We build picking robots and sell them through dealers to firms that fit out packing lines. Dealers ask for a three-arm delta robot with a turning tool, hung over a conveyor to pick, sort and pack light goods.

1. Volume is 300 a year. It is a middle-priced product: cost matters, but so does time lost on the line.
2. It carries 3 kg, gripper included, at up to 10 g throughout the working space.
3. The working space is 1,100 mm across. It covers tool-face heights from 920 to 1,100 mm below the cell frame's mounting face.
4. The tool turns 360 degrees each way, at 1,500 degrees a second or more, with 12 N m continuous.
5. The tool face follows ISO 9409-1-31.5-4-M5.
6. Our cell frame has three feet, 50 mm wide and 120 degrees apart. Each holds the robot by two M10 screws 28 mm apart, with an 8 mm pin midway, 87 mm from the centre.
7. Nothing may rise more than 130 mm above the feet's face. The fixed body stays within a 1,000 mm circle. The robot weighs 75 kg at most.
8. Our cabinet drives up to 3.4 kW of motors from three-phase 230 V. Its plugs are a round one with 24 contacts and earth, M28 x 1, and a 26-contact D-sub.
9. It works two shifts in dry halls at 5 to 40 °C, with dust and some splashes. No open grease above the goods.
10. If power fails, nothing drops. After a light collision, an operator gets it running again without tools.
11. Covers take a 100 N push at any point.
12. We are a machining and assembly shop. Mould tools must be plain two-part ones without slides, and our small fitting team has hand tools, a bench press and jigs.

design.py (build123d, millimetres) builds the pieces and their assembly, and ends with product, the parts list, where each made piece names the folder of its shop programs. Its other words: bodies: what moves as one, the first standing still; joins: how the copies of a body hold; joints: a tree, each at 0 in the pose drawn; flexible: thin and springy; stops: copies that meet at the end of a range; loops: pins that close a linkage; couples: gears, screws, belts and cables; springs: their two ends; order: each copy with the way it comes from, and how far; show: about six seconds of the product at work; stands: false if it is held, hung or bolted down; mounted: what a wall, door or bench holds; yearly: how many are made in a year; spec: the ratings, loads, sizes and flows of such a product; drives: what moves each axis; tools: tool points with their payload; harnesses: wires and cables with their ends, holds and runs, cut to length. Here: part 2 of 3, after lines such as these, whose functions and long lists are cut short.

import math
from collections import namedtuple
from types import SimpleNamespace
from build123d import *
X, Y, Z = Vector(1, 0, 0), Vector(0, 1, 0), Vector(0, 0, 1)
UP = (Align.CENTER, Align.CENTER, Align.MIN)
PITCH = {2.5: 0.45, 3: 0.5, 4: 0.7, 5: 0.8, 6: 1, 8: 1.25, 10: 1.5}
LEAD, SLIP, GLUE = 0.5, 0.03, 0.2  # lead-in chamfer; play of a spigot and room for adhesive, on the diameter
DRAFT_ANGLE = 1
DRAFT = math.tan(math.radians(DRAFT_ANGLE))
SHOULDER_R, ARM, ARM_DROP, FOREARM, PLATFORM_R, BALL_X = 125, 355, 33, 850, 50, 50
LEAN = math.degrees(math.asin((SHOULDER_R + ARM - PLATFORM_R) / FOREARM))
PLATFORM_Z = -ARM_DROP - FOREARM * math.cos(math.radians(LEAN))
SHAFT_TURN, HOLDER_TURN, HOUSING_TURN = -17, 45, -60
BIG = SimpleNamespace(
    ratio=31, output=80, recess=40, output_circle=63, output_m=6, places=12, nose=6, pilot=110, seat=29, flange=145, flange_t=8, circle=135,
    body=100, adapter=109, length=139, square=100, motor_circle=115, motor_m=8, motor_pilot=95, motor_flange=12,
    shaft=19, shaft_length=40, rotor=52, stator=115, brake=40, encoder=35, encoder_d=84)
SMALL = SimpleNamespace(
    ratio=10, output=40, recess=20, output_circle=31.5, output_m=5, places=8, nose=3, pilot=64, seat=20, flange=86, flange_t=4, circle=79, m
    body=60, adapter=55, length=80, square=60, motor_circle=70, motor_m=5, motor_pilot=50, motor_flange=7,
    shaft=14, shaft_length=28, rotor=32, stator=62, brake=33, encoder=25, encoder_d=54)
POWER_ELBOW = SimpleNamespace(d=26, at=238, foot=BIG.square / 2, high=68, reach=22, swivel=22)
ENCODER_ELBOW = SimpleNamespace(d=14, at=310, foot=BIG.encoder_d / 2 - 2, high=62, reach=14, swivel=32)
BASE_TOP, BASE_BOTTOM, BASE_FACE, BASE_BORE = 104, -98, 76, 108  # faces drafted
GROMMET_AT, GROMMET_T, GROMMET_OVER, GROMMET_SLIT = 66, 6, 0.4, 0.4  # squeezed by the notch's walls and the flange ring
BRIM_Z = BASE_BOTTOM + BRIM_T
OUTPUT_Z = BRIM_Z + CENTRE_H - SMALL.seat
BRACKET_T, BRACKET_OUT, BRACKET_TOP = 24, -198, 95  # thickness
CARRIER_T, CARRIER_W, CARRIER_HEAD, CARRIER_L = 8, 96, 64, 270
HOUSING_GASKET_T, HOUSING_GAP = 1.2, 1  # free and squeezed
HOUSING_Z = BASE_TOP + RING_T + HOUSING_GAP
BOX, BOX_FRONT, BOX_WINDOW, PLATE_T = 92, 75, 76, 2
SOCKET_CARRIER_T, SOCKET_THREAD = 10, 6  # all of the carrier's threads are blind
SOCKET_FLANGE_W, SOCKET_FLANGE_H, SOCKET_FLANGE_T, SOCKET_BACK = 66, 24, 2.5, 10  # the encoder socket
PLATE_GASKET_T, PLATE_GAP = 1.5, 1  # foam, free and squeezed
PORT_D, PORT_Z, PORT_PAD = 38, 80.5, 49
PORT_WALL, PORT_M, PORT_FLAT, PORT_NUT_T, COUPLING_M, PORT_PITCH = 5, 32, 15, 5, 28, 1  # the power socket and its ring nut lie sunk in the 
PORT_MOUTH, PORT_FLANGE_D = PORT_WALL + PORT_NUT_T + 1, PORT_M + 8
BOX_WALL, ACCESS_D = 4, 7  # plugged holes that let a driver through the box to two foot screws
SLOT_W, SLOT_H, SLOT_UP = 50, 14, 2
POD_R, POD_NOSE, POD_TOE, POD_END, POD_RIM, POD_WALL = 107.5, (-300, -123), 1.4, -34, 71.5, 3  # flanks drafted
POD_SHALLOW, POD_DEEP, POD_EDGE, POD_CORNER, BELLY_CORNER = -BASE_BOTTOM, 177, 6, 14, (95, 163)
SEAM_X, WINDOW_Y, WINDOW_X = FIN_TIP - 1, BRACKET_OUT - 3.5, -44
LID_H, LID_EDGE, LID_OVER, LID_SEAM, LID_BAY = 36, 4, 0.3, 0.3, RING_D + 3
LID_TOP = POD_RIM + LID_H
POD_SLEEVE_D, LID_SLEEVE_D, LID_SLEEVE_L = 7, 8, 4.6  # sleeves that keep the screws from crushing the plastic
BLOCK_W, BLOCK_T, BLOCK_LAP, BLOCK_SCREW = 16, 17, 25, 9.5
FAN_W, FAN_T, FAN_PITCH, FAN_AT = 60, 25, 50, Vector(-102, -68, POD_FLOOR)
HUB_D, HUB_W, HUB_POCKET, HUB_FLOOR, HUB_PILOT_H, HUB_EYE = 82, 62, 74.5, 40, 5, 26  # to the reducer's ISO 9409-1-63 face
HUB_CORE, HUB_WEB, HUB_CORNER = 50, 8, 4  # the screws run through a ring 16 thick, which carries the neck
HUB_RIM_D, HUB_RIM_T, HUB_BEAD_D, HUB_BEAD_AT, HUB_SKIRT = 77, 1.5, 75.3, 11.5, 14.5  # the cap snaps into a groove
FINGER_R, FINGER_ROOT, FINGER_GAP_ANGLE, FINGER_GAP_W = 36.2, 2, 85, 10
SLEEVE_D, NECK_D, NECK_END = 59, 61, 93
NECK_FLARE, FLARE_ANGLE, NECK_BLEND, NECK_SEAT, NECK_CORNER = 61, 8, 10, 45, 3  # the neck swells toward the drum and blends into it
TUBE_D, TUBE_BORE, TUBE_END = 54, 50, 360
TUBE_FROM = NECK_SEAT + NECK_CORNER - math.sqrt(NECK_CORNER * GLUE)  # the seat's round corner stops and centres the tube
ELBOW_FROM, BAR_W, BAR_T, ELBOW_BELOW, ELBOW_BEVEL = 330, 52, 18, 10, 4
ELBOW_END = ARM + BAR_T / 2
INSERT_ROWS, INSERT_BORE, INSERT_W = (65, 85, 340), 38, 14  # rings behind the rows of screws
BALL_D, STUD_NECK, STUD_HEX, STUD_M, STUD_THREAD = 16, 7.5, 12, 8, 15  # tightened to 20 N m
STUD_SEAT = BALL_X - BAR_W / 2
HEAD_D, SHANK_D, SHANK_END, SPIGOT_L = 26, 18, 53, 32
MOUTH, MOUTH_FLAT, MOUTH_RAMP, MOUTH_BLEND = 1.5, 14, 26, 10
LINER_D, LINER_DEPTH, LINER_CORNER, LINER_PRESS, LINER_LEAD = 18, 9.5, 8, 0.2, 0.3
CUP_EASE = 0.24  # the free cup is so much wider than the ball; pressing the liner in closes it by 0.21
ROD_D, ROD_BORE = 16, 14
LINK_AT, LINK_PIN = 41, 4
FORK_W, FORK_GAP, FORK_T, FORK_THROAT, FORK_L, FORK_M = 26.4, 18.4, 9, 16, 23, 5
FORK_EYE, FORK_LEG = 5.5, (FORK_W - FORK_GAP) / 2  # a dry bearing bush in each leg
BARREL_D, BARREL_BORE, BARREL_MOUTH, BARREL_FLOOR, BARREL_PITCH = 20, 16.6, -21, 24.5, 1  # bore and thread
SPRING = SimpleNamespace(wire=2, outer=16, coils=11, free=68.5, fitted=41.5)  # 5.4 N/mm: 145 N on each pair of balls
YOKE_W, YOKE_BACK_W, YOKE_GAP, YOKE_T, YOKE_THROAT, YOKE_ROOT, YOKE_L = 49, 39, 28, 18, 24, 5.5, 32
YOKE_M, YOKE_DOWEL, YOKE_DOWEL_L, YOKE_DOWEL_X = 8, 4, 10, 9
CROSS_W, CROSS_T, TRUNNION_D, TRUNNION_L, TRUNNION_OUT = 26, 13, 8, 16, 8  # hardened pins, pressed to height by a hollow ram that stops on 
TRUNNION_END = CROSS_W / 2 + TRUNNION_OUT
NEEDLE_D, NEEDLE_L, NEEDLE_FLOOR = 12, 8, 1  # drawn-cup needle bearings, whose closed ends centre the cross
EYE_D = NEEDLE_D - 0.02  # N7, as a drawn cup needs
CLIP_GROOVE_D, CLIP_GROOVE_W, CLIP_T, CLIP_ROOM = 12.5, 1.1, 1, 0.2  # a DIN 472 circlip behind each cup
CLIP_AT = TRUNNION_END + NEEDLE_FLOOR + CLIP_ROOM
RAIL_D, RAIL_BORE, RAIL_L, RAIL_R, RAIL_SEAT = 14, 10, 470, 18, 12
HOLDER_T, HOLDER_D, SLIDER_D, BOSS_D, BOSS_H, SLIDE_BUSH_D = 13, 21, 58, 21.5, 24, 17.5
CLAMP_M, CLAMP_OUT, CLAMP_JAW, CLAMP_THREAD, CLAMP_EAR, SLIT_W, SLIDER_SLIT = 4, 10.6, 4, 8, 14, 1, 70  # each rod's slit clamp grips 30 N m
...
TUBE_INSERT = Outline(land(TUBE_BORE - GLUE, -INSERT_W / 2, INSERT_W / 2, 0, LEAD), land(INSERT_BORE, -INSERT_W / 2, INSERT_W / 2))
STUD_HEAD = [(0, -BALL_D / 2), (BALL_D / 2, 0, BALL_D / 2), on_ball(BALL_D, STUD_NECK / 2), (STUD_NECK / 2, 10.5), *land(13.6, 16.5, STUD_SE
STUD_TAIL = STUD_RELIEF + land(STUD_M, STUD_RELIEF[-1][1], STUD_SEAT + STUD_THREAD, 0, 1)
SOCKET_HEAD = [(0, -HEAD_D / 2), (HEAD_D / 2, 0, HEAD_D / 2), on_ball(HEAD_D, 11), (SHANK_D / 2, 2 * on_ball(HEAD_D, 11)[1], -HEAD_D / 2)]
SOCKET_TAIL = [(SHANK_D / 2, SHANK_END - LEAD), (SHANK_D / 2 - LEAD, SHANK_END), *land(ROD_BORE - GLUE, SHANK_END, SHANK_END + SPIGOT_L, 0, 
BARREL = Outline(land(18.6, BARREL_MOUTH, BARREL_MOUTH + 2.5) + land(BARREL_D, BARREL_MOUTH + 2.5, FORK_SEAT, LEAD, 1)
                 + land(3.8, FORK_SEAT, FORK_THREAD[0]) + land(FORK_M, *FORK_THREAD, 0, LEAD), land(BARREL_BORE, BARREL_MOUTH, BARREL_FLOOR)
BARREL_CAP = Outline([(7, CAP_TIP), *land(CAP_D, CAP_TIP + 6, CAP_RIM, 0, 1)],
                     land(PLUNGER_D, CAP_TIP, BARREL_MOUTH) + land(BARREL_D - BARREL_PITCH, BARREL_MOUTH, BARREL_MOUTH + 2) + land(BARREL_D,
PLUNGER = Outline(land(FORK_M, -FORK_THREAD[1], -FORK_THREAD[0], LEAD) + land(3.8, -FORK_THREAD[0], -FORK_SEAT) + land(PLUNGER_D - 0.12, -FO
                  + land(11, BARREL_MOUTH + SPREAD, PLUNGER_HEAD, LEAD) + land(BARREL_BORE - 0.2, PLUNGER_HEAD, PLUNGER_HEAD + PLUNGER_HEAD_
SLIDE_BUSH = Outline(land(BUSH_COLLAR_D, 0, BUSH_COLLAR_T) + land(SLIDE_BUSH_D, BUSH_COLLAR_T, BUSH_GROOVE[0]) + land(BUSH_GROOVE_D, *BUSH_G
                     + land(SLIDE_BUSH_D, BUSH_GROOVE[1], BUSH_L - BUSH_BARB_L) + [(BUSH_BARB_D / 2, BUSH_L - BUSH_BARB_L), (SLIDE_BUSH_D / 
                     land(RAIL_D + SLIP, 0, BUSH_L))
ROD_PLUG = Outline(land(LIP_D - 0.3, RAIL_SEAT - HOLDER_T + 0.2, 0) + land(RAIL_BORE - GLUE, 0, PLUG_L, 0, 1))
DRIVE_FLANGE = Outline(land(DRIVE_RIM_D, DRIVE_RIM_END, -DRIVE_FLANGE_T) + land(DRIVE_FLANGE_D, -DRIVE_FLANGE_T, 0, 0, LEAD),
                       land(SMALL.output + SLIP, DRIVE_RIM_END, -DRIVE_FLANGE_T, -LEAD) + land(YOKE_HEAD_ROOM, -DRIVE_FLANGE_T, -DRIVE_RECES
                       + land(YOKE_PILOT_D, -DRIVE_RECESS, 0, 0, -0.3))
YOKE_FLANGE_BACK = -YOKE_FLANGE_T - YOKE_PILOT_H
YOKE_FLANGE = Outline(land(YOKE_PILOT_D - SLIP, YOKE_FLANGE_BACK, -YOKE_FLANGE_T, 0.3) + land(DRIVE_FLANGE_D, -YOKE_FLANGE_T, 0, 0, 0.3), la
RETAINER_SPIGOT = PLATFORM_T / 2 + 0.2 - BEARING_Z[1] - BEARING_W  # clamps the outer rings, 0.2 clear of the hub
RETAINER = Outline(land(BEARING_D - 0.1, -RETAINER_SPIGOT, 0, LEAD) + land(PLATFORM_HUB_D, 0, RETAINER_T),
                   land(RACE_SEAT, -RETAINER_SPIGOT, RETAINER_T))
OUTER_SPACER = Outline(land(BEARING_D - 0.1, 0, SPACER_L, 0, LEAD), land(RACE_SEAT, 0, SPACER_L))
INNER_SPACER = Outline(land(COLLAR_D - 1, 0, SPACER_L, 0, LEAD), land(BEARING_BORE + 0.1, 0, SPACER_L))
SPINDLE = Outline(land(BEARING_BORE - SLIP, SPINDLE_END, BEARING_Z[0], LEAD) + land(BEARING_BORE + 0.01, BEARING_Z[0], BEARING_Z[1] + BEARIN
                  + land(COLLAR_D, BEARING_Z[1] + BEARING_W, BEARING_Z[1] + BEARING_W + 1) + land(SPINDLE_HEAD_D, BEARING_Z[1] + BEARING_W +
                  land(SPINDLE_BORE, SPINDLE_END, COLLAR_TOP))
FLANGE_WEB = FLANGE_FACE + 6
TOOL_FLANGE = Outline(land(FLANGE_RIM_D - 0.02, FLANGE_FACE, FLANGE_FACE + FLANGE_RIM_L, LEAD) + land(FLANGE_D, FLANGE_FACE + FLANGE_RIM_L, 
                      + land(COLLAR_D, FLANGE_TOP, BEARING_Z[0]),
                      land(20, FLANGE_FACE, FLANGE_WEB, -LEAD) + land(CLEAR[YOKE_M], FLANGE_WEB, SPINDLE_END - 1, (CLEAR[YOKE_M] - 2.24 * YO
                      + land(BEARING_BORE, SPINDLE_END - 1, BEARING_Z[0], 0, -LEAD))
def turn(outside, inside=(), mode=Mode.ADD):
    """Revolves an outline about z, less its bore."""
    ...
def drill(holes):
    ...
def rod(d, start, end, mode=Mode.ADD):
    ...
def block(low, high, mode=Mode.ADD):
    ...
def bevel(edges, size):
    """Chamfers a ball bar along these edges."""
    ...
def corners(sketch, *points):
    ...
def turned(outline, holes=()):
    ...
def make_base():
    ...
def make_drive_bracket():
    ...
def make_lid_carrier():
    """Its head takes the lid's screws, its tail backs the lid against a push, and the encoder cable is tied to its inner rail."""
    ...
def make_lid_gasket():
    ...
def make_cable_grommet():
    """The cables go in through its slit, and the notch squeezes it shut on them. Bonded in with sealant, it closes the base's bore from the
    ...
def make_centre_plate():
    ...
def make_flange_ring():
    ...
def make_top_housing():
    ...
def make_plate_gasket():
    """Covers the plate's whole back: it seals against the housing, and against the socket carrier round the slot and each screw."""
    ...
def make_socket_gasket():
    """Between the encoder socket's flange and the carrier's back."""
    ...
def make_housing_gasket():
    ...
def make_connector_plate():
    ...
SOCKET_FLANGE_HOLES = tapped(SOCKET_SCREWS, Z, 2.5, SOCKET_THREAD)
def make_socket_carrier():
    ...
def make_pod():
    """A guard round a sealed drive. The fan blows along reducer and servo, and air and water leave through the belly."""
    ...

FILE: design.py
def lid_form(wall=0.0, past=0.0):
    grow = LID_OVER - wall + past * DRAFT
    with BuildPart() as form:
        with BuildSketch(Plane.XY.offset(POD_RIM - past)) as plan:
            with Locations(POD * Pos(-POD_NOSE[0] / 2, 0)):
                SlotCenterToCenter(-POD_NOSE[0], 2 * (POD_R + grow))
            split(bisect_by=Plane.YZ.offset(POD_END + grow), keep=Keep.BOTTOM)
            fillet(plan.vertices().group_by(Axis.X)[-1], POD_EDGE + grow)
        extrude(amount=LID_H - wall + past, taper=DRAFT_ANGLE)
        fillet(form.edges().group_by(Axis.Z)[-1], LID_EDGE - wall)
    return form.part


def make_pod_lid():
    with BuildPart() as lid:
        add(lid_form(past=-LID_SEAM))
        add(lid_form(POD_WALL, 1), mode=Mode.SUBTRACT)
        block((SEAM_X, WINDOW_Y, 0), (0, 0, LID_TOP - POD_WALL), Mode.SUBTRACT)
        Cylinder(LID_BAY / 2, 2 * LID_TOP, align=UP, mode=Mode.SUBTRACT)
        drill(LID_HOLES + LID_RIM_HOLES)
    return lid.part


def make_lid_block():
    """Bonded inside the pod's rim; it centres the lid and takes one of its screws."""
    with BuildPart() as post:
        with BuildSketch(Plane.XZ):
            Polygon((BLOCK_LAP * DRAFT, -BLOCK_LAP), (BLOCK_T / 2, -BLOCK_LAP), (BLOCK_T, 0), (BLOCK_T, LID_H - POD_WALL), (2, LID_H - POD_WALL), (0, 0), align=None)
        extrude(amount=BLOCK_W / 2, both=True)
        drill(BLOCK_HOLES)
    return post.part


# Upper arm, about the shoulder axis
def hub_skin(stock=0.0):
    with BuildPart() as skin:
        Cylinder(HUB_D / 2, 2 * HUB_W, rotation=(0, 90, 90))
        root = NECK_D / 2 + NECK_FLARE * math.tan(math.radians(FLARE_ANGLE))
        add(Rot(90, 0, 0) * turned(Outline([(root, 0), *land(NECK_D, NECK_FLARE, NECK_END + stock)])))
        fillet(skin.edges().filter_by(GeomType.BSPLINE), NECK_BLEND)
        Box(HUB_W + 2 * stock, 3 * NECK_END, 2 * HUB_D, mode=Mode.INTERSECT)
    return skin.part


HUB_ROOM = bowl(HUB_CORE, HUB_WEB - HUB_W / 2, HUB_CORNER, HUB_W)


def make_arm_hub():
    with BuildPart() as hub:
        add(hub_skin())
        rod(BIG.recess - SLIP, (0, 0, 0), -X * (HUB_W / 2 + HUB_PILOT_H))
        chamfer(hub.edges().sort_by(Axis.X)[0], LEAD)
        rod(HUB_POCKET, X * (HUB_FLOOR - HUB_W / 2), X * HUB_W, Mode.SUBTRACT)
        rod(HUB_RIM_D, X * (HUB_W / 2 - HUB_RIM_T), X * HUB_W, Mode.SUBTRACT)
        rod(HUB_BEAD_D + 0.3, X * (HUB_W / 2 - HUB_SKIRT), X * (HUB_W / 2 - HUB_BEAD_AT), Mode.SUBTRACT)
        rod(HUB_EYE, (0, 0, 0), -X * HUB_W, Mode.SUBTRACT)
        add(Rot(0, 90, 0) * turned(Outline(HUB_ROOM)), mode=Mode.SUBTRACT)
        seat = bowl(TUBE_D + GLUE, NECK_SEAT, NECK_CORNER, NECK_END - LEAD) + [((TUBE_D + GLUE) / 2 + LEAD, NECK_END)]
        add(Rot(90, 0, 0) * turned(Outline(seat)), mode=Mode.SUBTRACT)
        drill(HUB_HOLES + HUB_DOWEL_HOLES + SLEEVE_HOLES[:6])
    return hub.part


def make_hub_cap():
    """Three fingers, with ramps both ways: 40 N to push on, 110 N to pull off."""
    with BuildPart() as cap:
        turn(*HUB_CAP)
        with BuildSketch(Plane.XY.offset(-FINGER_ROOT)):
            with PolarLocations(0, 3):
                SlotArc(Edge.make_circle(FINGER_R, start_angle=0, end_angle=FINGER_GAP_ANGLE), FINGER_GAP_W)
        extrude(amount=-HUB_SKIRT, mode=Mode.SUBTRACT)
    return cap.part


def make_arm_tube():
    with BuildPart() as tube:
        rod(TUBE_D, -Y * TUBE_FROM, -Y * TUBE_END)
        rod(TUBE_BORE, -Y * TUBE_FROM, -Y * TUBE_END, Mode.SUBTRACT)
        drill(SLEEVE_HOLES)
    return tube.part


def make_tube_insert():
    """Bonded inside the carbon tube, so that the cross screws can't crush it."""
    return turned(TUBE_INSERT, INSERT_HOLES)


def make_elbow_block():
    with BuildPart() as elbow:
        with BuildSketch(Plane.XZ.offset(ELBOW_END)) as arch:
            Circle(SLEEVE_D / 2)
            Rectangle(BAR_W, ARM_DROP + ELBOW_BELOW, align=(Align.CENTER, Align.MAX))
            fillet(arch.vertices().group_by(Axis.Y)[1], 10)
            fillet(arch.vertices().group_by(Axis.Y)[0], 2)
        extrude(amount=-BAR_T)
        bevel(ELBOW_EDGES, ELBOW_BEVEL)
        rod(SLEEVE_D, -Y * ELBOW_FROM, -Y * (ELBOW_END - BAR_T))
        add(Rot(90, 0, 0) * turned(Outline(land(TUBE_D + GLUE, ELBOW_FROM, TUBE_END, -LEAD))), mode=Mode.SUBTRACT)
        drill(moved([ELBOW_BAR], BAR_STUD_HOLES + BAR_LOCK_HOLES) + SLEEVE_HOLES[6:])
    return elbow.part


# Ball joints and forearm, about the ball's centre
def make_ball_stud():
    with BuildPart() as stud:
        turn(STUD_HEAD + STUD_TAIL)
        with BuildSketch(Plane.XY.offset(STUD_SEAT)):
            Circle(BALL_D)
            RegularPolygon(STUD_HEX / 2, 6, major_radius=False, mode=Mode.SUBTRACT)
        extrude(amount=-STUD_SEAT / 2, mode=Mode.SUBTRACT)
    return stud.part


def liner_seat(d):
    return bowl(d, -LINER_DEPTH, LINER_CORNER, MOUTH)


def make_ball_socket():
    with BuildPart() as socket:
        turn(SOCKET_HEAD + SOCKET_TAIL)
        with BuildSketch(Plane.XZ) as mouth:
            Polygon((MOUTH, -HEAD_D), (HEAD_D, -HEAD_D), (HEAD_D, MOUTH_RAMP), (SHANK_D / 2 + 0.5, MOUTH_RAMP), (MOUTH, MOUTH_FLAT), align=None)
            fillet(corners(mouth, (MOUTH, MOUTH_FLAT)), MOUTH_BLEND)
        extrude(amount=HEAD_D, both=True, mode=Mode.SUBTRACT)
        add(Rot(0, 90, 0) * turned(Outline(liner_seat(LINER_D))), mode=Mode.SUBTRACT)
        drill(SOCKET_HOLES + SOCKET_RELIEF_HOLES)
    return socket.part


CUP_D = BALL_D + CUP_EASE
LINER = Outline(liner_seat(LINER_D + LINER_PRESS), bowl(CUP_D, -BALL_D / 2, BALL_D / 2, MOUTH - LINER_LEAD) + [(CUP_D / 2 + LINER_LEAD / 2, MOUTH)])  # both as moulded


def make_socket_liner():
    return turned(LINER)


def make_forearm_tube():
    return turned(Outline(land(ROD_D, SHANK_END, FOREARM - SHANK_END), land(ROD_BORE, SHANK_END, FOREARM - SHANK_END)))


def fork_casting():
    with BuildPart() as fork:
        with BuildSketch(Plane.YZ) as bow:
            with Locations((0, -FORK_T)):
                Rectangle(FORK_W, FORK_L + FORK_T, align=(Align.CENTER, Align.MIN))
            fillet(bow.vertices().group_by(Axis.Y)[-1], 8.5)
            with Locations((0, FORK_THROAT - FORK_W)):
                SlotOverall(2 * FORK_W, FORK_GAP, rotation=90, mode=Mode.SUBTRACT)
        extrude(amount=FORK_T / 2, both=True, taper=DRAFT_ANGLE)
        with BuildSketch(Plane.XZ):
            Rectangle(2 * FORK_T, 2 * FORK_T, align=(Align.CENTER, Align.MAX))
            Circle(FORK_T / 2 + 0.2, mode=Mode.SUBTRACT)
        extrude(amount=FORK_W, both=True, mode=Mode.SUBTRACT)
    return fork.part


def make_link_fork():
    with BuildPart() as fork:
        add(fork_casting())
        drill(FORK_HOLES)
    return fork.part


def make_spring_barrel():
    return turned(BARREL)


def make_barrel_cap():
    return turned(BARREL_CAP)


def make_spring_plunger():
    return turned(PLUNGER)


def make_link_spring():
    return turned(Outline(land(SPRING.outer, 0, SPRING.fitted), land(SPRING.outer - 2 * SPRING.wire, 0, SPRING.fitted)))


# Telescopic shaft
def make_drive_flange():
    return turned(DRIVE_FLANGE, DRIVE_FLANGE_HOLES + DRIVE_DOWEL_HOLES + DRIVE_YOKE_HOLES)


def make_yoke_flange():
    return turned(YOKE_FLANGE, YOKE_FLANGE_HOLES + yoke_seat())


def yoke_blank():
    with BuildPart() as yoke:
        with BuildSketch(Plane.YZ):
            Circle(YOKE_T / 2)
            Rectangle(YOKE_T, YOKE_L, align=(Align.CENTER, Align.MIN))
        extrude(amount=YOKE_W / 2, both=True)
        with BuildSketch(Plane.XZ):
            Polygon((YOKE_W / 2, YOKE_T / 2), (YOKE_W / 2, YOKE_L), (YOKE_BACK_W / 2, YOKE_L), align=None)
            mirror(about=Plane.YZ)
        extrude(amount=YOKE_T, both=True, mode=Mode.SUBTRACT)
        fillet(yoke.edges().filter_by(Axis.Y).group_by(Axis.Z)[-1], 8)
        with BuildSketch(Plane.XZ):
            RectangleRounded(YOKE_GAP, 2 * YOKE_THROAT, YOKE_ROOT)
        extrude(amount=YOKE_T, both=True, mode=Mode.SUBTRACT)
    return yoke.part


def make_joint_yoke():
    with BuildPart() as yoke:
        add(yoke_blank())
        drill(YOKE_EYE_HOLES + YOKE_SCREW_HOLES + YOKE_DOWEL_HOLES)
        for out in (X, -X):
            rod(CLIP_GROOVE_D, out * (CLIP_AT + CLIP_T - CLIP_GROOVE_W), out * (CLIP_AT + CLIP_T), Mode.SUBTRACT)
            drill([Bore(out * YOKE_W / 2, -out, EYE_D, 1, sink=CLIP_GROOVE_D)])
    return yoke.part


def make_joint_cross():
    with BuildPart() as cross:
        with BuildSketch():
            RectangleRounded(CROSS_W, CROSS_W, 5)
        extrude(amount=CROSS_T / 2, both=True)
        drill(CROSS_HOLES)
    return cross.part


def rod_clamps(clamps, holes):
    """Two bored seats with their lead-ins, slits and screw holes."""
    drill(HOLDER_HOLES + [Bore(h.at, h.along, RAIL_D, 1, sink=RAIL_D + 2 * LEAD) for h in HOLDER_HOLES] + moved(clamps, holes))
    with Locations(clamps):
        Box(RAIL_R, SLIT_W, HOLDER_T, align=(Align.MIN, Align.CENTER, Align.CENTER), mode=Mode.SUBTRACT)


def end_holder_blank():
    with BuildPart() as holder:
        with BuildSketch() as plan:
            SlotCenterToCenter(2 * RAIL_R, HOLDER_D)
            with Locations((0, (CLAMP_JAW - CLAMP_THREAD) / 2)):
                RectangleRounded(2 * (RAIL_R + CLAMP_EAR), CLAMP_JAW + CLAMP_THREAD, 0.5)
            fillet(corners(plan, *[(side * (RAIL_R + HOLDER_D / 3), y) for side in (-1, 1) for y in (CLAMP_JAW, -CLAMP_THREAD)]), 3.2)
        extrude(amount=-HOLDER_T)
    return holder.part


def make_end_holder():
    with BuildPart() as holder:
        add(end_holder_blank())
        rod_clamps(HOLDER_CLAMPS, HOLDER_CLAMP_HOLES)
        drill(HOLDER_YOKE_HOLES + HOLDER_SCREW_HOLES)
    return holder.part


def make_slide_holder():
    """Ends one pair of rods, and guides the other pair in two bushes."""
    with BuildPart() as holder:
        turn(land(SLIDER_D, -HOLDER_T, 0))
        for h in SLIDER_BUSH_HOLES:
            rod(BOSS_D, h.at, h.at + Z * BOSS_H)
        rod_clamps(SLIDER_CLAMPS, SLIDER_CLAMP_HOLES)
        drill(SLIDER_BUSH_HOLES + SLIDER_BUFFER_HOLES)
        with Locations([h.at + Z * (BOSS_H - BUSH_LEAD_L) for h in SLIDER_BUSH_HOLES]):
            Cone(SLIDE_BUSH_D / 2, SLIDE_BUSH_D / 2 + BUSH_LEAD_L * math.tan(math.radians(BUSH_LEAD_ANGLE)), BUSH_LEAD_L, align=UP, mode=Mode.SUBTRACT)
    return holder.part


def make_slide_bush():
    with BuildPart() as bush:
        turn(*SLIDE_BUSH)
        block((-BUSH_SLIT / 2, 0, 0), (BUSH_SLIT / 2, BUSH_COLLAR_D, BUSH_L), Mode.SUBTRACT)
    return bush.part


def make_shaft_rod():
    return turned(Outline(land(RAIL_D, -RAIL_L, 0, 0.3, 0.3), land(RAIL_BORE, -RAIL_L, 0)))


def make_rod_plug():
    return turned(ROD_PLUG)


# Platform
def make_platform():
    with BuildPart() as platform:
        with BuildSketch() as star:
            Circle(PLATFORM_HUB_D / 2)
            with PolarLocations(PLATFORM_R / 2, 3, -90):
                Rectangle(PLATFORM_R, SPOKE_W)
            with PolarLocations(PLATFORM_R, 3, -90):
                RectangleRounded(BAR_T, BAR_W, 1.5)
            fillet(star.vertices().filter_by(lambda v: Vector(v).length < PLATFORM_R - 5), 8.5)
        extrude(amount=PLATFORM_T / 2, both=True)
        bevel(PLATFORM_EDGES, PLATFORM_BEVEL)
        turn(land(PLATFORM_HUB_D, PLATFORM_BOTTOM, -PLATFORM_T / 2), land(RACE_SEAT, PLATFORM_BOTTOM, BEARING_Z[0]) + land(BEARING_D, BEARING_Z[0], PLATFORM_T / 2, 0, -LEAD))
        drill(PLATFORM_HOLES + moved(PLATFORM_BARS, BAR_STUD_HOLES + BAR_LOCK_HOLES))
    return platform.part


def make_bearing_retainer():
    return turned(RETAINER, RETAINER_HOLES)


def make_outer_spacer():
    return turned(OUTER_SPACER)


def make_inner_spacer():
    return turned(INNER_SPACER)

def make_tool_spindle():
    with BuildPart() as spindle:
        turn(*SPINDLE)
        with Locations([Rot(0, 0, a) * Pos(FLAT_R + 2, 0, FLAT_Z) for a in FLAT_ANGLES]):
            Box(4, BEARING_BORE, FLAT_W, mode=Mode.SUBTRACT)
        drill(yoke_seat(COLLAR_TOP))
    return spindle.part


def make_tool_flange():
    return turned(TOOL_FLANGE, TOOL_HOLES + FLANGE_LOCK_HOLES)


# Bought drives: z runs from the reducer's output face toward the encoder.
def frame_section(drive, z, relieved=False):
    with BuildSketch(Plane.XY.offset(z), mode=Mode.PRIVATE) as section:
        RectangleRounded(drive.square, drive.square, drive.square / 12)
        if relieved:
            with PolarLocations(drive.motor_circle / 2 + drive.motor_m, 4, 45):
                RectangleRounded(3.3 * drive.motor_m, 3.3 * drive.motor_m, drive.motor_m, rotation=45, mode=Mode.SUBTRACT)
    return section.sketch


def motor_threads(drive):
    return tapped(circle_of(drive.motor_circle, 4, 45, drive.length), -Z, drive.motor_m, 2.2 * drive.motor_m)


def output_threads(drive):
    return tapped(output_screws(drive), Z, drive.output_m, 2 * drive.output_m)


def reducer_holes(drive):
    return clearance(circle_of(drive.circle, 8, 22.5, drive.seat + drive.flange_t), -Z, drive.m, drive.flange_t)


def motor_holes(drive):
    return clearance(circle_of(drive.motor_circle, 4, 45, drive.length + drive.motor_flange), -Z, drive.motor_m, drive.motor_flange)


def carrier_outline(drive, play=0.0):
    """The output with its planet carrier, between the reducer's two main bearings."""
    back = drive.length - drive.shaft_length - 8
    return land(drive.output + 2 * play, 0, drive.seat - play) + land(drive.output * 1.1 + 2 * play, drive.seat - play, back + play)


def input_outline(drive, play=0.0):
    front = drive.length - drive.shaft_length - 7.5
    return land(drive.shaft * 2.2 + 2 * play, front - 10 * play, drive.length - 12 + play) + land(drive.shaft * 1.8 + 2 * play, drive.length - 12 + play, drive.length - 5)


def rotor_outline(drive, play=0.0):
    """Shaft, magnets, brake disc and encoder disc."""
    face, journal = drive.length, drive.shaft + 1 + 2 * play
    brake, encoder = face + drive.stator + drive.brake / 2, face + drive.stator + drive.brake + 8
    steps = [(journal, face - 3), (drive.rotor + 20 * play, face + drive.motor_flange + 8 - play), (journal, face + drive.stator - 12 + play),
             (drive.rotor * 1.2 + 20 * play, brake - play), (journal, brake + 4 + play), (drive.rotor * 0.7 + 20 * play, encoder - play), (0, encoder + 2 + play)]
    return [p for (d, z0), (_, z1) in zip(steps, steps[1:]) for p in land(d, z0, z1)]


def make_reducer_housing(drive):
    with BuildPart() as housing:
        back = drive.seat + drive.flange_t
        extrude(frame_section(drive, drive.adapter), drive.length - drive.adapter)
        turn(land(drive.pilot - SLIP, drive.nose, drive.seat, 1) + land(drive.flange, drive.seat, back) + land(drive.body - 1, back, drive.adapter))
        turn(carrier_outline(drive, 0.05), mode=Mode.SUBTRACT)
        turn(input_outline(drive, 0.05) + land(drive.motor_pilot, drive.length - 5, drive.length), mode=Mode.SUBTRACT)
        rod(10, (drive.square / 2, 0, drive.length - 14), (drive.square / 2 + 1.5, 0, drive.length - 14))  # plug over the clamp screw
        drill(reducer_holes(drive) + motor_threads(drive))
    return housing.part


def make_reducer_output(drive):
    dowel = reamed([polar(drive.output_circle / 2, 90)], Z, drive.output_m, 8, False)
    return turned(Outline(carrier_outline(drive), land(drive.recess, 0, 7)), output_threads(drive) + dowel)


def make_reducer_input(drive):
    with BuildPart() as hub:
        turn(input_outline(drive), land(drive.shaft, drive.length - drive.shaft_length - 1, drive.length))
        block((0, -2.5, drive.length - drive.shaft_length), (drive.shaft / 2 + 2.3, 2.5, drive.length), Mode.SUBTRACT)  # keyway
    return hub.part


def make_servo_rotor(drive):
    with BuildPart() as rotor:
        turn(land(drive.shaft, drive.length - drive.shaft_length, drive.length - 3, LEAD) + rotor_outline(drive))
        block((0, -2.5, drive.length - drive.shaft_length + 2), (drive.shaft / 2 + 2, 2.5, drive.length - 8))  # key
    return rotor.part


def elbow_mouth(elbow):
    return Pos(elbow.high, 0, elbow.at) * Rot(180 + elbow.swivel, 0, 0) * Pos(0, 0, elbow.reach)


def angled_socket(elbow):
    rod(elbow.d + 2, (elbow.foot, 0, elbow.at), (elbow.high + elbow.d / 2 + 1, 0, elbow.at))
    rod(elbow.d, (elbow.high, 0, elbow.at), point(elbow_mouth(elbow)))


def make_servo_stator(drive):
    with BuildPart() as stator:
        extrude(frame_section(drive, drive.length), drive.motor_flange)
        extrude(frame_section(drive, drive.length + drive.motor_flange, True), drive.stator - drive.motor_flange)
        turn(land(drive.motor_pilot - SLIP, drive.length - 3, drive.length, LEAD), rotor_outline(drive, 0.05))
        if drive is BIG:
            angled_socket(POWER_ELBOW)
        drill(motor_holes(drive))
    return stator.part


def make_servo_brake(drive):
    with BuildPart() as brake:
        extrude(frame_section(drive, drive.length + drive.stator, True), drive.brake)
        turn(rotor_outline(drive, 0.05), mode=Mode.SUBTRACT)
    return brake.part


SMALL_END = SMALL.length + SMALL.stator + SMALL.brake + SMALL.encoder
SMALL_POWER, SMALL_SIGNAL = (-11, 0, SMALL_END + 4), (11, 0, SMALL_END + 4)  # sealed sockets, M12 power (630 V) and M8


def make_servo_encoder(drive):
    with BuildPart() as encoder:
        front = drive.length + drive.stator + drive.brake
        turn(land(drive.encoder_d, front, front + drive.encoder, 0, 3), rotor_outline(drive, 0.05))
        if drive is BIG:
            angled_socket(ENCODER_ELBOW)
        else:
            for d, mouth in ((18, SMALL_POWER), (11, SMALL_SIGNAL)):
                rod(d, (*mouth[:2], SMALL_END), mouth)
    return encoder.part


# Other bought parts
FAN_HEADER = Vector(-FAN_W / 2 - 4, 18, FAN_T)
SOCKET_FACE = SOCKET_CARRIER_T + 2 * PLATE_GAP + PLATE_T
JACK_POSTS = tapped([(x, SLOT_UP, SOCKET_FACE) for x in (-16.65, 16.65)], -Z, 3, 5)  # D-sub shell size A


def make_power_socket():
    """The cabinet's plug is clocked by the key, and locked in the thread of the mouth."""
    with BuildPart() as socket:
        turn(land(28, -12, -4, 3) + land(PORT_FLANGE_D, -4, -HOUSING_GAP) + land(PORT_M, -HOUSING_GAP, PORT_MOUTH, 0, LEAD),
             land(COUPLING_M - 2, 0, PORT_WALL) + land(COUPLING_M, PORT_WALL, PORT_MOUTH))
        block((-PORT_M, -PORT_M, 0), (-PORT_FLAT, PORT_M, PORT_MOUTH), Mode.SUBTRACT)
        block((-COUPLING_M / 2, -1, 0), (-11.8, 1, PORT_WALL))
        with Locations([Vector(), *circle_of(11, 8), *circle_of(21, 16, 11.25)]):
            Cylinder(0.8, PORT_WALL - 0.5, align=UP)
    return socket.part


def make_socket_nut():
    with BuildPart() as nut:
        turn(land(PORT_D - 0.5, 0, PORT_NUT_T), land(PORT_M, 0, PORT_NUT_T))
        with Locations((0, 0, PORT_NUT_T)):
            with PolarLocations(PORT_M / 2, 4, 45):
                Box(8, 3, 3, mode=Mode.SUBTRACT)
    return nut.part


def make_fan():
    with BuildPart() as fan:
        with BuildSketch():
            RectangleRounded(FAN_W, FAN_W, 4)
            Circle(FAN_W / 2 - 1.2, mode=Mode.SUBTRACT)
            with Locations(FAN_SCREWS):
                Circle(1.85, mode=Mode.SUBTRACT)
        extrude(amount=FAN_T)
        with PolarLocations(0, 2):
            Box(FAN_W - 1, 2.5, 2.5, align=UP)
        Cylinder(14, FAN_T - 1, align=UP)
        with Locations((0, 0, FAN_T / 2 + 1)):
            with PolarLocations(19, 5):
                Box(15, 20, 1.2, rotation=(40, 0, 0))
        with Locations(FAN_HEADER):
            Box(9, 9, 7, align=(Align.CENTER, Align.CENTER, Align.MAX))
    return fan.part


def make_access_plug():
    return turned(Outline([(ACCESS_D / 2, -BOX_WALL), (ACCESS_D / 2 + 0.25, 0)]))


def make_shaft_buffer():
    return turned(Outline(land(BUFFER_D, 0, BUFFER_L, 0, 1)))


def make_bush_ring():
    return Torus((SLIDE_BUSH_D - BUSH_CORD) / 2, BUSH_CORD / 2)


def make_encoder_socket():
    with BuildPart() as socket:
        for w, h, z0, z1 in ((SLOT_W - 3, SLOT_H - 3, 0, SOCKET_FACE), (SOCKET_FLANGE_W, SOCKET_FLANGE_H, -SOCKET_FLANGE_T, 0),
                             (SLOT_W - 6, SLOT_H - 2, -SOCKET_BACK, -SOCKET_FLANGE_T)):
            with BuildSketch(Plane.XY.offset(z0)):
                with Locations((0, SLOT_UP)):
                    RectangleRounded(w, h, 1)
            extrude(amount=z1 - z0)
        with BuildSketch(Plane.XY.offset(SOCKET_FACE)):
            with Locations((0, SLOT_UP)):
                Trapezoid(27.5, 9.5, 80, rotation=180)
                Trapezoid(25.5, 7.9, 80, rotation=180, mode=Mode.SUBTRACT)
            with Locations([(2.3 * (k - (count - 1) / 2), SLOT_UP + y) for y, count in ((2, 9), (0, 9), (-2, 8)) for k in range(count)]):
                Circle(0.45)
        extrude(amount=-5.5, mode=Mode.SUBTRACT)
        drill(clearance(SOCKET_SCREWS, -Z, 2.5, SOCKET_FLANGE_T) + JACK_POSTS)
    return socket.part


def make_stop_pad():
    return turned(Outline([(6.7, -6), (8, 0)]))


def make_ring(d, bore, length):
    return turned(Outline(land(d, 0, length), land(bore, 0, length)))


def make_thread_insert():
    return turned(Outline(land(4, -6, 0), land(3, -6, 0)))


def make_needle_bearing():
    return turned(Outline(land(NEEDLE_D + 0.02, NEEDLE_FLOOR - NEEDLE_L, NEEDLE_FLOOR, LEAD, LEAD), land(TRUNNION_D + 0.02, NEEDLE_FLOOR - NEEDLE_L, 0.01)))


def make_cup_circlip():
    with BuildPart() as clip:
        with BuildSketch():
            Circle(CLIP_GROOVE_D / 2)
            Circle(CLIP_GROOVE_D / 2 - 1.7, mode=Mode.SUBTRACT)
            Rectangle(CLIP_GROOVE_D, 4, align=(Align.MIN, Align.CENTER), mode=Mode.SUBTRACT)
            with Locations(polar(4.4, 35), polar(4.4, -35)):
                Circle(1.5)
                Circle(0.75, mode=Mode.SUBTRACT)
        extrude(amount=CLIP_T)
    return clip.part


def make_trunnion_pin():
    return turned(Outline(land(TRUNNION_D + 0.012, 0, TRUNNION_L, TRUNNION_D / 10, 0.3), land(5, TRUNNION_L - 8, TRUNNION_L)))


def make_link_pin():
    groove = FORK_W + 0.2
    return turned(Outline(land(LINK_PIN, -groove - 2.2, -groove - 0.65, LEAD) + land(3.2, -groove - 0.65, -groove) + land(LINK_PIN + 0.01, -groove, 0) + land(6, 0, 2, 0, LEAD)))


def make_pin_clip():
    with BuildPart() as clip:
        turn(land(7, 0, 0.6), land(3.2, 0, 0.6))
        block((0, -1.35, 0), (4, 1.35, 0.6), Mode.SUBTRACT)
    return clip.part


def make_dowel(d, length):
    return turned(Outline(land(d, 0, length, d / 10, d / 10)))


def make_diamond_pin(d, length):
    """Round where it is pressed in; the other half locates along y only."""
    with BuildPart() as pin:
        turn(land(d + 0.02, 0, length / 2, LEAD) + land(d - SLIP, length / 2, length, 0, LEAD))
        with BuildSketch(Plane.XY.offset(length / 2)):
            Circle(d)
            Polygon((0.35 * d, 0), (0, 0.75 * d), (-0.35 * d, 0), (0, -0.75 * d), mode=Mode.SUBTRACT)
        extrude(amount=length, mode=Mode.SUBTRACT)
    return pin.part


def screw(outline, key):
    with BuildPart() as piece:
        turn(outline)
        with BuildSketch(Plane.XY.offset(outline[-1][1])):
            RegularPolygon(key / 2, 6, major_radius=False)
        extrude(amount=-0.6 * key, mode=Mode.SUBTRACT)
    return piece.part


def make_cap_screw(m, length):
    head, key = {3: (5.5, 2.5), 4: (7, 3), 5: (8.5, 4), 6: (10, 5), 8: (13, 6)}[m]
    return screw(land(m, -length, 0, m / 10) + land(head, 0, m, 0, m / 10), key)


def make_button_screw(m, length):
    head, key = {2.5: (4.7, 1.5), 3: (5.7, 2), 4: (7.6, 2.5), 5: (9.5, 3), 6: (10.5, 4)}[m]
    return screw(land(m, -length, 0, m / 10) + land(head, 0, 0.08 * m) + [(0.62 * key, 0.55 * m, 0.6 * head)], key)


def make_sunk_screw(m, length):
    return screw(land(m, -length, -0.62 * m, m / 10) + [(1.12 * m, 0)], {3: 2, 5: 3, 8: 5}[m])


def make_fan_screw():
    return screw([(0.5, -13), *land(4.8, -9.2, 0), *land(9.1, 0, 2.3), (3.05, 4)], 3)


def make_set_screw(m, length):
    return screw(land(m, -length, 0, m / 10), m / 2)


# Frames of the assembly
def each(*levels):
    """Every place of the first list, times every place of the next."""
    return levels[0] if len(levels) == 1 else [a * b for a in levels[0] for b in each(*levels[1:])]


def mouths(holes, out=0.0):
    """A place on each hole, with z pointing out of it."""
    return [Plane(h.at - h.along * out, z_dir=-h.along).location for h in holes]


TOP = Pos(0, 0, -PLATFORM_Z - FLANGE_FACE)
STATIONS = each([TOP], THIRDS)
ARMS, DRIVES, CARRIERS = each(STATIONS, [SHOULDER]), each(STATIONS, [DRIVE]), each(STATIONS, [Pos(0, 0, BRACKET_TOP)])
NOTCHES, FANS = each(STATIONS, [NOTCH]), each(STATIONS, [Pos(FAN_AT)])
BRIM, CENTRE = TOP * Pos(0, 0, BRIM_Z), TOP * Pos(0, 0, OUTPUT_Z)
RING = TOP * Pos(0, 0, BASE_TOP)
HOUSING = TOP * Pos(0, 0, HOUSING_Z) * Rot(0, 0, HOUSING_TURN)
PLATE = HOUSING * FRONT * Pos(0, 0, PLATE_GAP)
BEHIND_PLATE = PLATE * Pos(0, 0, -PLATE_GAP - SOCKET_CARRIER_T)
BEHIND_CARRIER = BEHIND_PLATE * Pos(0, 0, -PLATE_GAP)
PORT = HOUSING * Pos(PORT_PAD, 0, PORT_Z) * Rot(0, 90, 0)
PLATFORM = TOP * Pos(0, 0, PLATFORM_Z)
RETAINER_AT = PLATFORM * Pos(0, 0, BEARING_Z[1] + BEARING_W + RETAINER_SPIGOT)
TOOL = PLATFORM * Rot(0, 0, SHAFT_TURN + 90)
OUTPUT = CENTRE * Rot(0, 0, SHAFT_TURN + 45)
COUPLING = OUTPUT * Pos(0, 0, -DRIVE_FLANGE_T) * Rot(180, 0, 0)
BARS = each(ARMS, [ELBOW_BAR]) + each([PLATFORM], PLATFORM_BARS)
FOREARMS = each(ARMS, [ELBOW_BAR * Rot(180 + LEAN, 0, 0)])
SIDES, ENDS = [Pos(-BALL_X, 0, 0), Pos(BALL_X, 0, 0) * Rot(0, 0, 180)], [Pos(), Pos(0, 0, FOREARM) * Rot(180, 0, 0)]
RODS = each(FOREARMS, SIDES)
SOCKETS = each(RODS, ENDS)
LINKS = each(FOREARMS, ENDS, [Pos(0, 0, LINK_AT) * Rot(0, 90, 0)])
FORKS = each(LINKS, [Pos(0, 0, -BALL_X), Pos(0, 0, BALL_X) * Rot(0, 180, 0)])
PINS = each(FOREARMS, [Pos(x, 0, z) * Rot(-90, 0, 0) * Rot(0, 0, 180 * (x > 0)) for x in (-BALL_X, BALL_X) for z in (LINK_AT, FOREARM - LINK_AT)])
CROSSES = [TOP * Pos(0, 0, z) * Rot(0, 0, SHAFT_TURN) for z in (UPPER_CROSS_Z, LOWER_CROSS_Z)]
# The shaft's own two yokes lie in one plane, so that the second joint cancels the ripple of the first.
YOKES = [CROSSES[0] * Rot(0, 0, 90), CROSSES[0] * Rot(180, 0, 0), CROSSES[1], CROSSES[1] * Rot(0, 0, 90) * Rot(180, 0, 0)]
TOP_YOKE_SEAT = YOKES[0] * Pos(0, 0, YOKE_L) * Rot(180, 0, 0)
HALVES = each([CROSSES[0], CROSSES[1] * Rot(180, 0, 0)], [Pos(0, 0, -YOKE_L) * Rot(0, 0, -HOLDER_TURN)])
SLIDERS = each(HALVES, [Pos(0, 0, 2 * (RAIL_SEAT - HOLDER_T) - RAIL_L) * Rot(180, 0, 0)])
RAILS = each(HALVES, [Pos(x, 0, RAIL_SEAT - HOLDER_T) for x in (-RAIL_R, RAIL_R)])
BUSHES = each(SLIDERS, [Rot(0, 0, a) * Pos(0, RAIL_R, BUSH_COLLAR_T) * Rot(0, 180, 0) for a in (180, 0)])
EARS = each(YOKES, [Rot(0, 90, 0), Rot(0, -90, 0)])
PAD_Z = -76  # a self-adhesive bumper on which the bare arm may land in service; no stop for the drive

PLACES = {
    "Base": [TOP],
    "Bracket dowel": each(STATIONS, mouths(BASE_SEAT_HOLES[4:5], -12)),
    "Bracket diamond pin": each(STATIONS, [Pos(BASE_SEAT_HOLES[5].at + X * 12) * Rot(0, -90, 0)]),
    "Drive bracket": STATIONS,
    "Bracket screw": each(STATIONS, mouths(BRACKET_SEAT_HOLES)),
    **dict.fromkeys(("Shoulder reducer housing", "Shoulder reducer output", "Shoulder reducer input"), DRIVES),
    **dict.fromkeys(("Shoulder servo stator", "Shoulder servo rotor", "Shoulder servo brake", "Shoulder servo encoder"), DRIVES),
    "Shoulder reducer screw": each(DRIVES, mouths(reducer_holes(BIG))),
    "Shoulder servo screw": each(DRIVES, mouths(motor_holes(BIG))),
    "Stop pad": each(STATIONS, [Pos(0, (BASE_TOP - PAD_Z) * DRAFT - BASE_FACE, PAD_Z) * Rot(DRAFT_ANGLE - 90, 0, 0)]),
    "Centre plate": [BRIM],
    "Centre plate screw": each([BRIM], mouths(CENTRE_HOLES)),
    **dict.fromkeys(("Wrist reducer housing", "Wrist reducer input"), [CENTRE]),
    "Wrist reducer output": [OUTPUT],
    **dict.fromkeys(("Wrist servo stator", "Wrist servo rotor", "Wrist servo brake", "Wrist servo encoder"), [CENTRE]),
    "Wrist reducer screw": each([CENTRE], mouths(reducer_holes(SMALL))),
    "Wrist servo screw": each([CENTRE], mouths(motor_holes(SMALL))),
    "Lid carrier": CARRIERS,
    "Carrier screw": each(CARRIERS, mouths(CARRIER_HOLES)),
    "Earth lock washer": each([TOP], mouths(BASE_EARTH_HOLES)) + each([HOUSING], mouths(HOUSING_EARTH_HOLES)),
    "Earth screw": each([TOP], mouths(BASE_EARTH_HOLES, 0.5)) + each([HOUSING], mouths(HOUSING_EARTH_HOLES, 0.5)),
    "Cable grommet": each(NOTCHES, [Plane.YZ.offset(GROMMET_AT).location]),
    "Lid gasket": each(CARRIERS, [Pos(0, 0, CARRIER_T)]),
    "Flange ring": [RING],
    "Ring screw": each([RING], mouths(RING_HOLES, -RING_HOLES[0].bore[1])),
    "Housing gasket": [HOUSING * Pos(0, 0, -HOUSING_GAP)],
    "Top housing": [HOUSING],
    "Housing screw": each([HOUSING], mouths(FOOT_HOLES)),
    "Access plug": each([HOUSING], mouths(ACCESS_HOLES)),
    "Plate gasket": [HOUSING * FRONT],
    "Connector plate": [PLATE],
    "Plate screw": each([HOUSING], mouths(BOX_HOLES, PLATE_GAP + PLATE_T)),
    "Socket carrier": [BEHIND_PLATE],
    "Socket carrier screw": each([PLATE], [Pos(p + Z * PLATE_T) for p in INNER_SCREWS]),
    **dict.fromkeys(("Socket gasket", "Encoder socket"), [BEHIND_CARRIER]),
    "Encoder socket screw": each([BEHIND_CARRIER], mouths(SOCKET_FLANGE_HOLES, SOCKET_FLANGE_T)),
    "Power socket": [PORT],
    "Port seal": [PORT * Pos(0, 0, -HOUSING_GAP)],
    "Socket nut": [PORT * Pos(0, 0, PORT_WALL)],
    "Pod": STATIONS,
    "Pod sleeve": each(STATIONS, mouths(POD_HOLES, -POD_WALL)),
    "Pod screw": each(STATIONS, mouths(POD_HOLES)),
    "Fan": FANS,
    "Fan screw": each(STATIONS, mouths(POD_FAN_HOLES)),
    "Lid block": each(STATIONS, BLOCKS),
    "Thread insert": each(STATIONS, BLOCKS, mouths(BLOCK_HOLES)),
    "Pod lid": STATIONS,
    "Lid sleeve": each(CARRIERS, [Pos(p + Z * CARRIER_T) for p in LID_SCREWS]),
    "Lid screw": each(CARRIERS, [Pos(p + Z * (CARRIER_T + LID_SLEEVE_L)) for p in LID_SCREWS]),
    "Lid rim screw": each(STATIONS, mouths(LID_RIM_HOLES)),
    **dict.fromkeys(("Arm hub", "Arm tube", "Elbow block"), ARMS),
    "Hub dowel": each(ARMS, [Pos(h.at + h.along * h.depth) * Rot(0, -90, 90) for h in HUB_DOWEL_HOLES]),
    "Hub screw": each(ARMS, mouths(HUB_HOLES)),
    "Hub cap": each(ARMS, [Pos(HUB_W / 2, 0, 0) * Rot(0, 90, 0)]),
    "Tube insert": each(ARMS, [Pos(0, -y, 0) * Rot(90, 0, 0) for y in INSERT_ROWS]),
    "Tube screw": each(ARMS, mouths(SLEEVE_HOLES)),
    "Ball stud": each(BARS, SIDES, [Rot(0, 90, 0)]),
    "Stud lock screw": each(BARS, mouths(BAR_LOCK_HOLES)),
    "Forearm tube": RODS,
    "Ball socket": SOCKETS,
    "Socket liner": each(SOCKETS, [Rot(0, 90, 0)]),
    "Link pin": each(PINS, [Pos(0, 0, FORK_W / 2 + 0.1)]),
    "Pin clip": each(PINS, [Pos(0, 0, -FORK_W / 2 - 0.72)]),
    "Link fork": FORKS,
    "Fork bush": each(FORKS, [Rot(a, 0, 0) * Pos(0, 0, FORK_GAP / 2) for a in (90, -90)]),
    **dict.fromkeys(("Spring barrel", "Barrel cap", "Spring plunger"), LINKS),
    "Link spring": each(LINKS, [Pos(0, 0, BARREL_MOUTH)]),
    "Drive flange": [COUPLING],
    "Drive flange screw": each([COUPLING], mouths(DRIVE_FLANGE_HOLES)),
    "Drive dowel": [OUTPUT * Pos(polar(SMALL.output_circle / 2, 90, -6)) * Rot(0, 0, 90)],
    "Joint yoke": YOKES,
    "Yoke flange": [TOP_YOKE_SEAT],
    "Yoke flange screw": each([TOP_YOKE_SEAT], mouths(YOKE_FLANGE_HOLES)),
    "Drive yoke screw": [TOP_YOKE_SEAT * Pos(0, 0, YOKE_FLANGE_BACK) * Rot(180, 0, 0)],
    "Yoke screw": each(HALVES, mouths(HOLDER_SCREW_HOLES)),
    "Yoke dowel": each(YOKES, mouths(YOKE_DOWEL_HOLES[:1], -YOKE_DOWEL_L / 2)),
    "Yoke diamond pin": each(YOKES, [Pos(YOKE_DOWEL_HOLES[1].at + Z * YOKE_DOWEL_L / 2) * Rot(180, 0, 0)]),
    "Joint cross": CROSSES,
    "Trunnion pin": each(EARS, [Pos(0, 0, TRUNNION_END - TRUNNION_L)]),
    "Needle bearing": each(EARS, [Pos(0, 0, TRUNNION_END)]),
    "Cup circlip": each(EARS, [Pos(0, 0, CLIP_AT)]),
    "End holder": HALVES,
    "Shaft rod": RAILS,
    "Rod plug": each(RAILS, [Rot(180, 0, 0), Pos(0, 0, -RAIL_L)]),
    "Slide holder": SLIDERS,
    "Clamp screw": each(each(HALVES, HOLDER_CLAMPS) + each(SLIDERS, SLIDER_CLAMPS), mouths(CLAMP_HOLES[1:])),
    "Slide bush": BUSHES,
    "Bush ring": each(BUSHES, [Pos(0, 0, BUSH_L - BOSS_H / 2)]),
    "Shaft buffer": each(SLIDERS, [place for h in SLIDER_BUFFER_HOLES for place in mouths([h], -h.depth)]),
    "Platform": [PLATFORM],
    **dict.fromkeys(("Spindle bearing outer ring", "Spindle bearing inner ring"), each([PLATFORM], [Pos(0, 0, z) for z in BEARING_Z])),
    **dict.fromkeys(("Outer spacer", "Inner spacer"), [PLATFORM * Pos(0, 0, BEARING_Z[0] + BEARING_W)]),
    "Bearing retainer": [RETAINER_AT],
    "Retainer screw": each([RETAINER_AT], mouths(RETAINER_HOLES)),
    **dict.fromkeys(("Tool spindle", "Tool flange"), [TOOL]),
    "Flange screw": [TOOL * Pos(0, 0, FLANGE_WEB) * Rot(180, 0, 0)],
    "Flange lock screw": each([TOOL], mouths(FLANGE_LOCK_HOLES, FLAT_R + 12 - FLANGE_D / 2)),
}


def copies(name, piece):
    return [place * piece for place in PLACES[name]]


if __name__ == "__main__":
    assembly = Compound(children=[
        *copies("Base", make_base()),  # Base
        *copies("Drive bracket", make_drive_bracket()),  # Drive bracket
        *copies("Centre plate", make_centre_plate()),  # Centre plate
        *copies("Lid carrier", make_lid_carrier()),  # Lid carrier
        *copies("Lid gasket", make_lid_gasket()),  # Lid gasket
        *copies("Cable grommet", make_cable_grommet()),  # Cable grommet
        *copies("Flange ring", make_flange_ring()),  # Flange ring
        *copies("Housing gasket", make_housing_gasket()),  # Housing gasket
        *copies("Top housing", make_top_housing()),  # Top housing
        *copies("Plate gasket", make_plate_gasket()),  # Plate gasket
        *copies("Connector plate", make_connector_plate()),  # Connector plate
        *copies("Socket carrier", make_socket_carrier()),  # Socket carrier
        *copies("Pod", make_pod()),  # Pod
        *copies("Lid block", make_lid_block()),  # Lid block
        *copies("Pod lid", make_pod_lid()),  # Pod lid
        *copies("Arm hub", make_arm_hub()),  # Arm hub
        *copies("Hub cap", make_hub_cap()),  # Hub cap
        *copies("Tube insert", make_tube_insert()),  # Tube insert
        *copies("Elbow block", make_elbow_block()),  # Elbow block
        *copies("Ball stud", make_ball_stud()),  # Ball stud
        *copies("Ball socket", make_ball_socket()),  # Ball socket
        *copies("Socket liner", make_socket_liner()),  # Socket liner
        *copies("Link fork", make_link_fork()),  # Link fork
        *copies("Spring barrel", make_spring_barrel()),  # Spring barrel
        *copies("Barrel cap", make_barrel_cap()),  # Barrel cap
        *copies("Spring plunger", make_spring_plunger()),  # Spring plunger
        *copies("Link spring", make_link_spring()),  # Link spring
        *copies("Drive flange", make_drive_flange()),  # Drive flange
        *copies("Joint yoke", make_joint_yoke()),  # Joint yoke
        *copies("Joint cross", make_joint_cross()),  # Joint cross
        *copies("End holder", make_end_holder()),  # End holder
        *copies("Slide holder", make_slide_holder()),  # Slide holder
        *copies("Slide bush", make_slide_bush()),  # Slide bush
        *copies("Rod plug", make_rod_plug()),  # Rod plug
        *copies("Platform", make_platform()),  # Platform
        *copies("Outer spacer", make_outer_spacer()),  # Outer spacer
        *copies("Inner spacer", make_inner_spacer()),  # Inner spacer
        *copies("Bearing retainer", make_bearing_retainer()),  # Bearing retainer
        *copies("Tool spindle", make_tool_spindle()),  # Tool spindle
        *copies("Tool flange", make_tool_flange()),  # Tool flange
        *copies("Yoke flange", make_yoke_flange()),  # Yoke flange
        *copies("Socket gasket", make_socket_gasket()),  # Socket gasket
        *copies("Shoulder reducer housing", make_reducer_housing(BIG)),  # Shoulder reducer housing
        *copies("Shoulder reducer output", make_reducer_output(BIG)),  # Shoulder reducer output
        *copies("Shoulder reducer input", make_reducer_input(BIG)),  # Shoulder reducer input
        *copies("Shoulder servo stator", make_servo_stator(BIG)),  # Shoulder servo stator
        *copies("Shoulder servo rotor", make_servo_rotor(BIG)),  # Shoulder servo rotor
        *copies("Shoulder servo brake", make_servo_brake(BIG)),  # Shoulder servo brake
        *copies("Shoulder servo encoder", make_servo_encoder(BIG)),  # Shoulder servo encoder
        *copies("Wrist reducer housing", make_reducer_housing(SMALL)),  # Wrist reducer housing
        *copies("Wrist reducer output", make_reducer_output(SMALL)),  # Wrist reducer output
        *copies("Wrist reducer input", make_reducer_input(SMALL)),  # Wrist reducer input
        *copies("Wrist servo stator", make_servo_stator(SMALL)),  # Wrist servo stator
        *copies("Wrist servo rotor", make_servo_rotor(SMALL)),  # Wrist servo rotor
        *copies("Wrist servo brake", make_servo_brake(SMALL)),  # Wrist servo brake
        *copies("Wrist servo encoder", make_servo_encoder(SMALL)),  # Wrist servo encoder
        *copies("Hub dowel", make_diamond_pin(6, 16)),  # Hub dowel
        *copies("Bracket diamond pin", make_diamond_pin(6, 24)),  # Bracket diamond pin
        *copies("Earth lock washer", make_ring(8, 4.3, 0.5)),  # Earth lock washer
        *copies("Pod sleeve", make_ring(POD_SLEEVE_D, 5.2, POD_WALL)),  # Pod sleeve
        *copies("Lid sleeve", make_ring(LID_SLEEVE_D, 6.2, LID_SLEEVE_L)),  # Lid sleeve
        *copies("Drive dowel", make_diamond_pin(SMALL.output_m, 12)),  # Drive dowel
        *copies("Fork bush", make_ring(FORK_EYE + 0.06, LINK_PIN + 0.05, FORK_LEG)),  # Fork bush
        *copies("Shaft buffer", make_shaft_buffer()),  # Shaft buffer
        *copies("Bush ring", make_bush_ring()),  # Bush ring
        *copies("Access plug", make_access_plug()),  # Access plug
        *copies("Fan", make_fan()),  # Fan
        *copies("Stop pad", make_stop_pad()),  # Stop pad
        *copies("Encoder socket", make_encoder_socket()),  # Encoder socket

        *copies("Power socket", make_power_socket()),  # Power socket
        *copies("Port seal", make_ring(PORT_FLANGE_D, PORT_M, HOUSING_GASKET_T)),  # Port seal
        *copies("Socket nut", make_socket_nut()),  # Socket nut
        *copies("Thread insert", make_thread_insert()),  # Thread insert
        *copies("Arm tube", make_arm_tube()),  # Arm tube
        *copies("Forearm tube", make_forearm_tube()),  # Forearm tube
        *copies("Shaft rod", make_shaft_rod()),  # Shaft rod
        *copies("Link pin", make_link_pin()),  # Link pin
        *copies("Pin clip", make_pin_clip()),  # Pin clip
        *copies("Needle bearing", make_needle_bearing()),  # Needle bearing
        *copies("Cup circlip", make_cup_circlip()),  # Cup circlip
        *copies("Trunnion pin", make_trunnion_pin()),  # Trunnion pin
        *copies("Spindle bearing outer ring", make_ring(BEARING_D, 20.5, BEARING_W)),  # Spindle bearing outer ring
        *copies("Spindle bearing inner ring", make_ring(20.4, BEARING_BORE, BEARING_W)),  # Spindle bearing inner ring
        *copies("Bracket dowel", make_dowel(6, 24)),  # Bracket dowel
        *copies("Yoke dowel", make_dowel(YOKE_DOWEL, YOKE_DOWEL_L)),  # Yoke dowel
        *copies("Yoke diamond pin", make_diamond_pin(YOKE_DOWEL, YOKE_DOWEL_L)),  # Yoke diamond pin
        *copies("Bracket screw", make_cap_screw(8, 40)),  # Bracket screw
        *copies("Shoulder reducer screw", make_cap_screw(5, 20)),  # Shoulder reducer screw
        *copies("Shoulder servo screw", make_cap_screw(8, 25)),  # Shoulder servo screw
        *copies("Centre plate screw", make_cap_screw(5, 16)),  # Centre plate screw
        *copies("Wrist reducer screw", make_cap_screw(4, 12)),  # Wrist reducer screw
        *copies("Wrist servo screw", make_cap_screw(5, 16)),  # Wrist servo screw
        *copies("Carrier screw", make_sunk_screw(5, 16)),  # Carrier screw
        *copies("Earth screw", make_button_screw(4, 8)),  # Earth screw
        *copies("Ring screw", make_cap_screw(8, 20)),  # Ring screw
        *copies("Housing screw", make_button_screw(3, 10)),  # Housing screw
        *copies("Plate screw", make_button_screw(3, 10)),  # Plate screw
        *copies("Socket carrier screw", make_button_screw(2.5, 8)),  # Socket carrier screw
        *copies("Encoder socket screw", make_button_screw(2.5, 8)),  # Encoder socket screw
        *copies("Pod screw", make_button_screw(5, 12)),  # Pod screw
        *copies("Lid screw", make_button_screw(6, 12)),  # Lid screw
        *copies("Lid rim screw", make_sunk_screw(3, 10)),  # Lid rim screw
        *copies("Hub screw", make_cap_screw(6, 50)),  # Hub screw
        *copies("Tube screw", make_button_screw(4, 12)),  # Tube screw
        *copies("Stud lock screw", make_set_screw(4, 5)),  # Stud lock screw
        *copies("Drive flange screw", make_sunk_screw(5, 14)),  # Drive flange screw
        *copies("Yoke flange screw", make_cap_screw(YOKE_FLANGE_M, 12)),  # Yoke flange screw
        *copies("Drive yoke screw", make_cap_screw(YOKE_M, 16)),  # Drive yoke screw
        *copies("Yoke screw", make_sunk_screw(YOKE_M, 20)),  # Yoke screw
        *copies("Clamp screw", make_cap_screw(CLAMP_M, CLAMP_JAW + CLAMP_THREAD)),  # Clamp screw
        *copies("Fan screw", make_fan_screw()),  # Fan screw
        *copies("Retainer screw", make_button_screw(3, 10)),  # Retainer screw
        *copies("Flange screw", make_sunk_screw(YOKE_M, 80)),  # Flange screw
        *copies("Flange lock screw", make_set_screw(5, 12)),  # Flange lock screw
    ])


# The product
def xyz(vector):
    return [round(v, 5) for v in vector]


def at(place, p=(0, 0, 0)):
    return xyz(point(place, p))


def toward(place, direction):
    return xyz(way(place, direction))


def share(k, of, *names):
    """The k-th of so many equal shares of each piece's copies."""
    return [f"{name}-{k * n + i + 1}" for name in names for n in [len(PLACES[name]) // of] for i in range(n)]


def every(*names):
    return share(0, 1, *names)


def place_of(copy):
    name, _, number = copy.rpartition("-")
    return PLACES[name][int(number) - 1]


def thread(male, d, pitch, z0, z1):
    return {"male": male, "d": d, "pitch": pitch, "from": [0, 0, z0], "to": [0, 0, z1]}


def threads(holes):
    return [{"male": False, "d": h.d, "pitch": PITCH[h.d], "from": xyz(h.at), "to": xyz(h.at + h.along * h.depth)} for h in holes]


def joint(name, kind, on, moves, place, axis, **more):
    return {"name": name, "type": kind, "on": on, "moves": moves, "at": at(place), "axis": toward(place, axis), **more}


def put(names, direction=None, travel=40, place=TOP):
    return {"put": names, "from": toward(place, direction), "travel": travel} if direction else {"put": names}


def fit(names, travel=30, direction=Z):
    """Each copy comes in along its own axis; those that come the same way share a step."""
    steps = {}
    for name in names:
        steps.setdefault(tuple(toward(place_of(name), direction)), []).append(name)
    return [{"put": group, "from": list(side), "travel": travel} for side, group in steps.items()]


def group(name, *steps):
    return {"group": name, "steps": list(steps)}


def reducer(size):
    return [f"{size} reducer {part}" for part in ("housing", "output", "input")]


def servo(size):
    return [f"{size} servo {part}" for part in ("stator", "rotor", "brake", "encoder")]


bodies = {"base": ["Base-1"], "platform": every("Platform", "Spindle bearing outer ring", "Outer spacer", "Bearing retainer", "Retainer screw") + share(1, 2, "Ball stud", "Stud lock screw")}
joints, loops, couples, stops, springs, joins, drives = [], [], [], [], [], [], []
# The sockets are open cups that the spring links keep on their balls. The turn is that of one rod; a linked pair has less
BALL_RANGE = {"tilt": [-40.5, 40.5], "lean": [-40.5, 40.5], "turn": [-110, 110]}
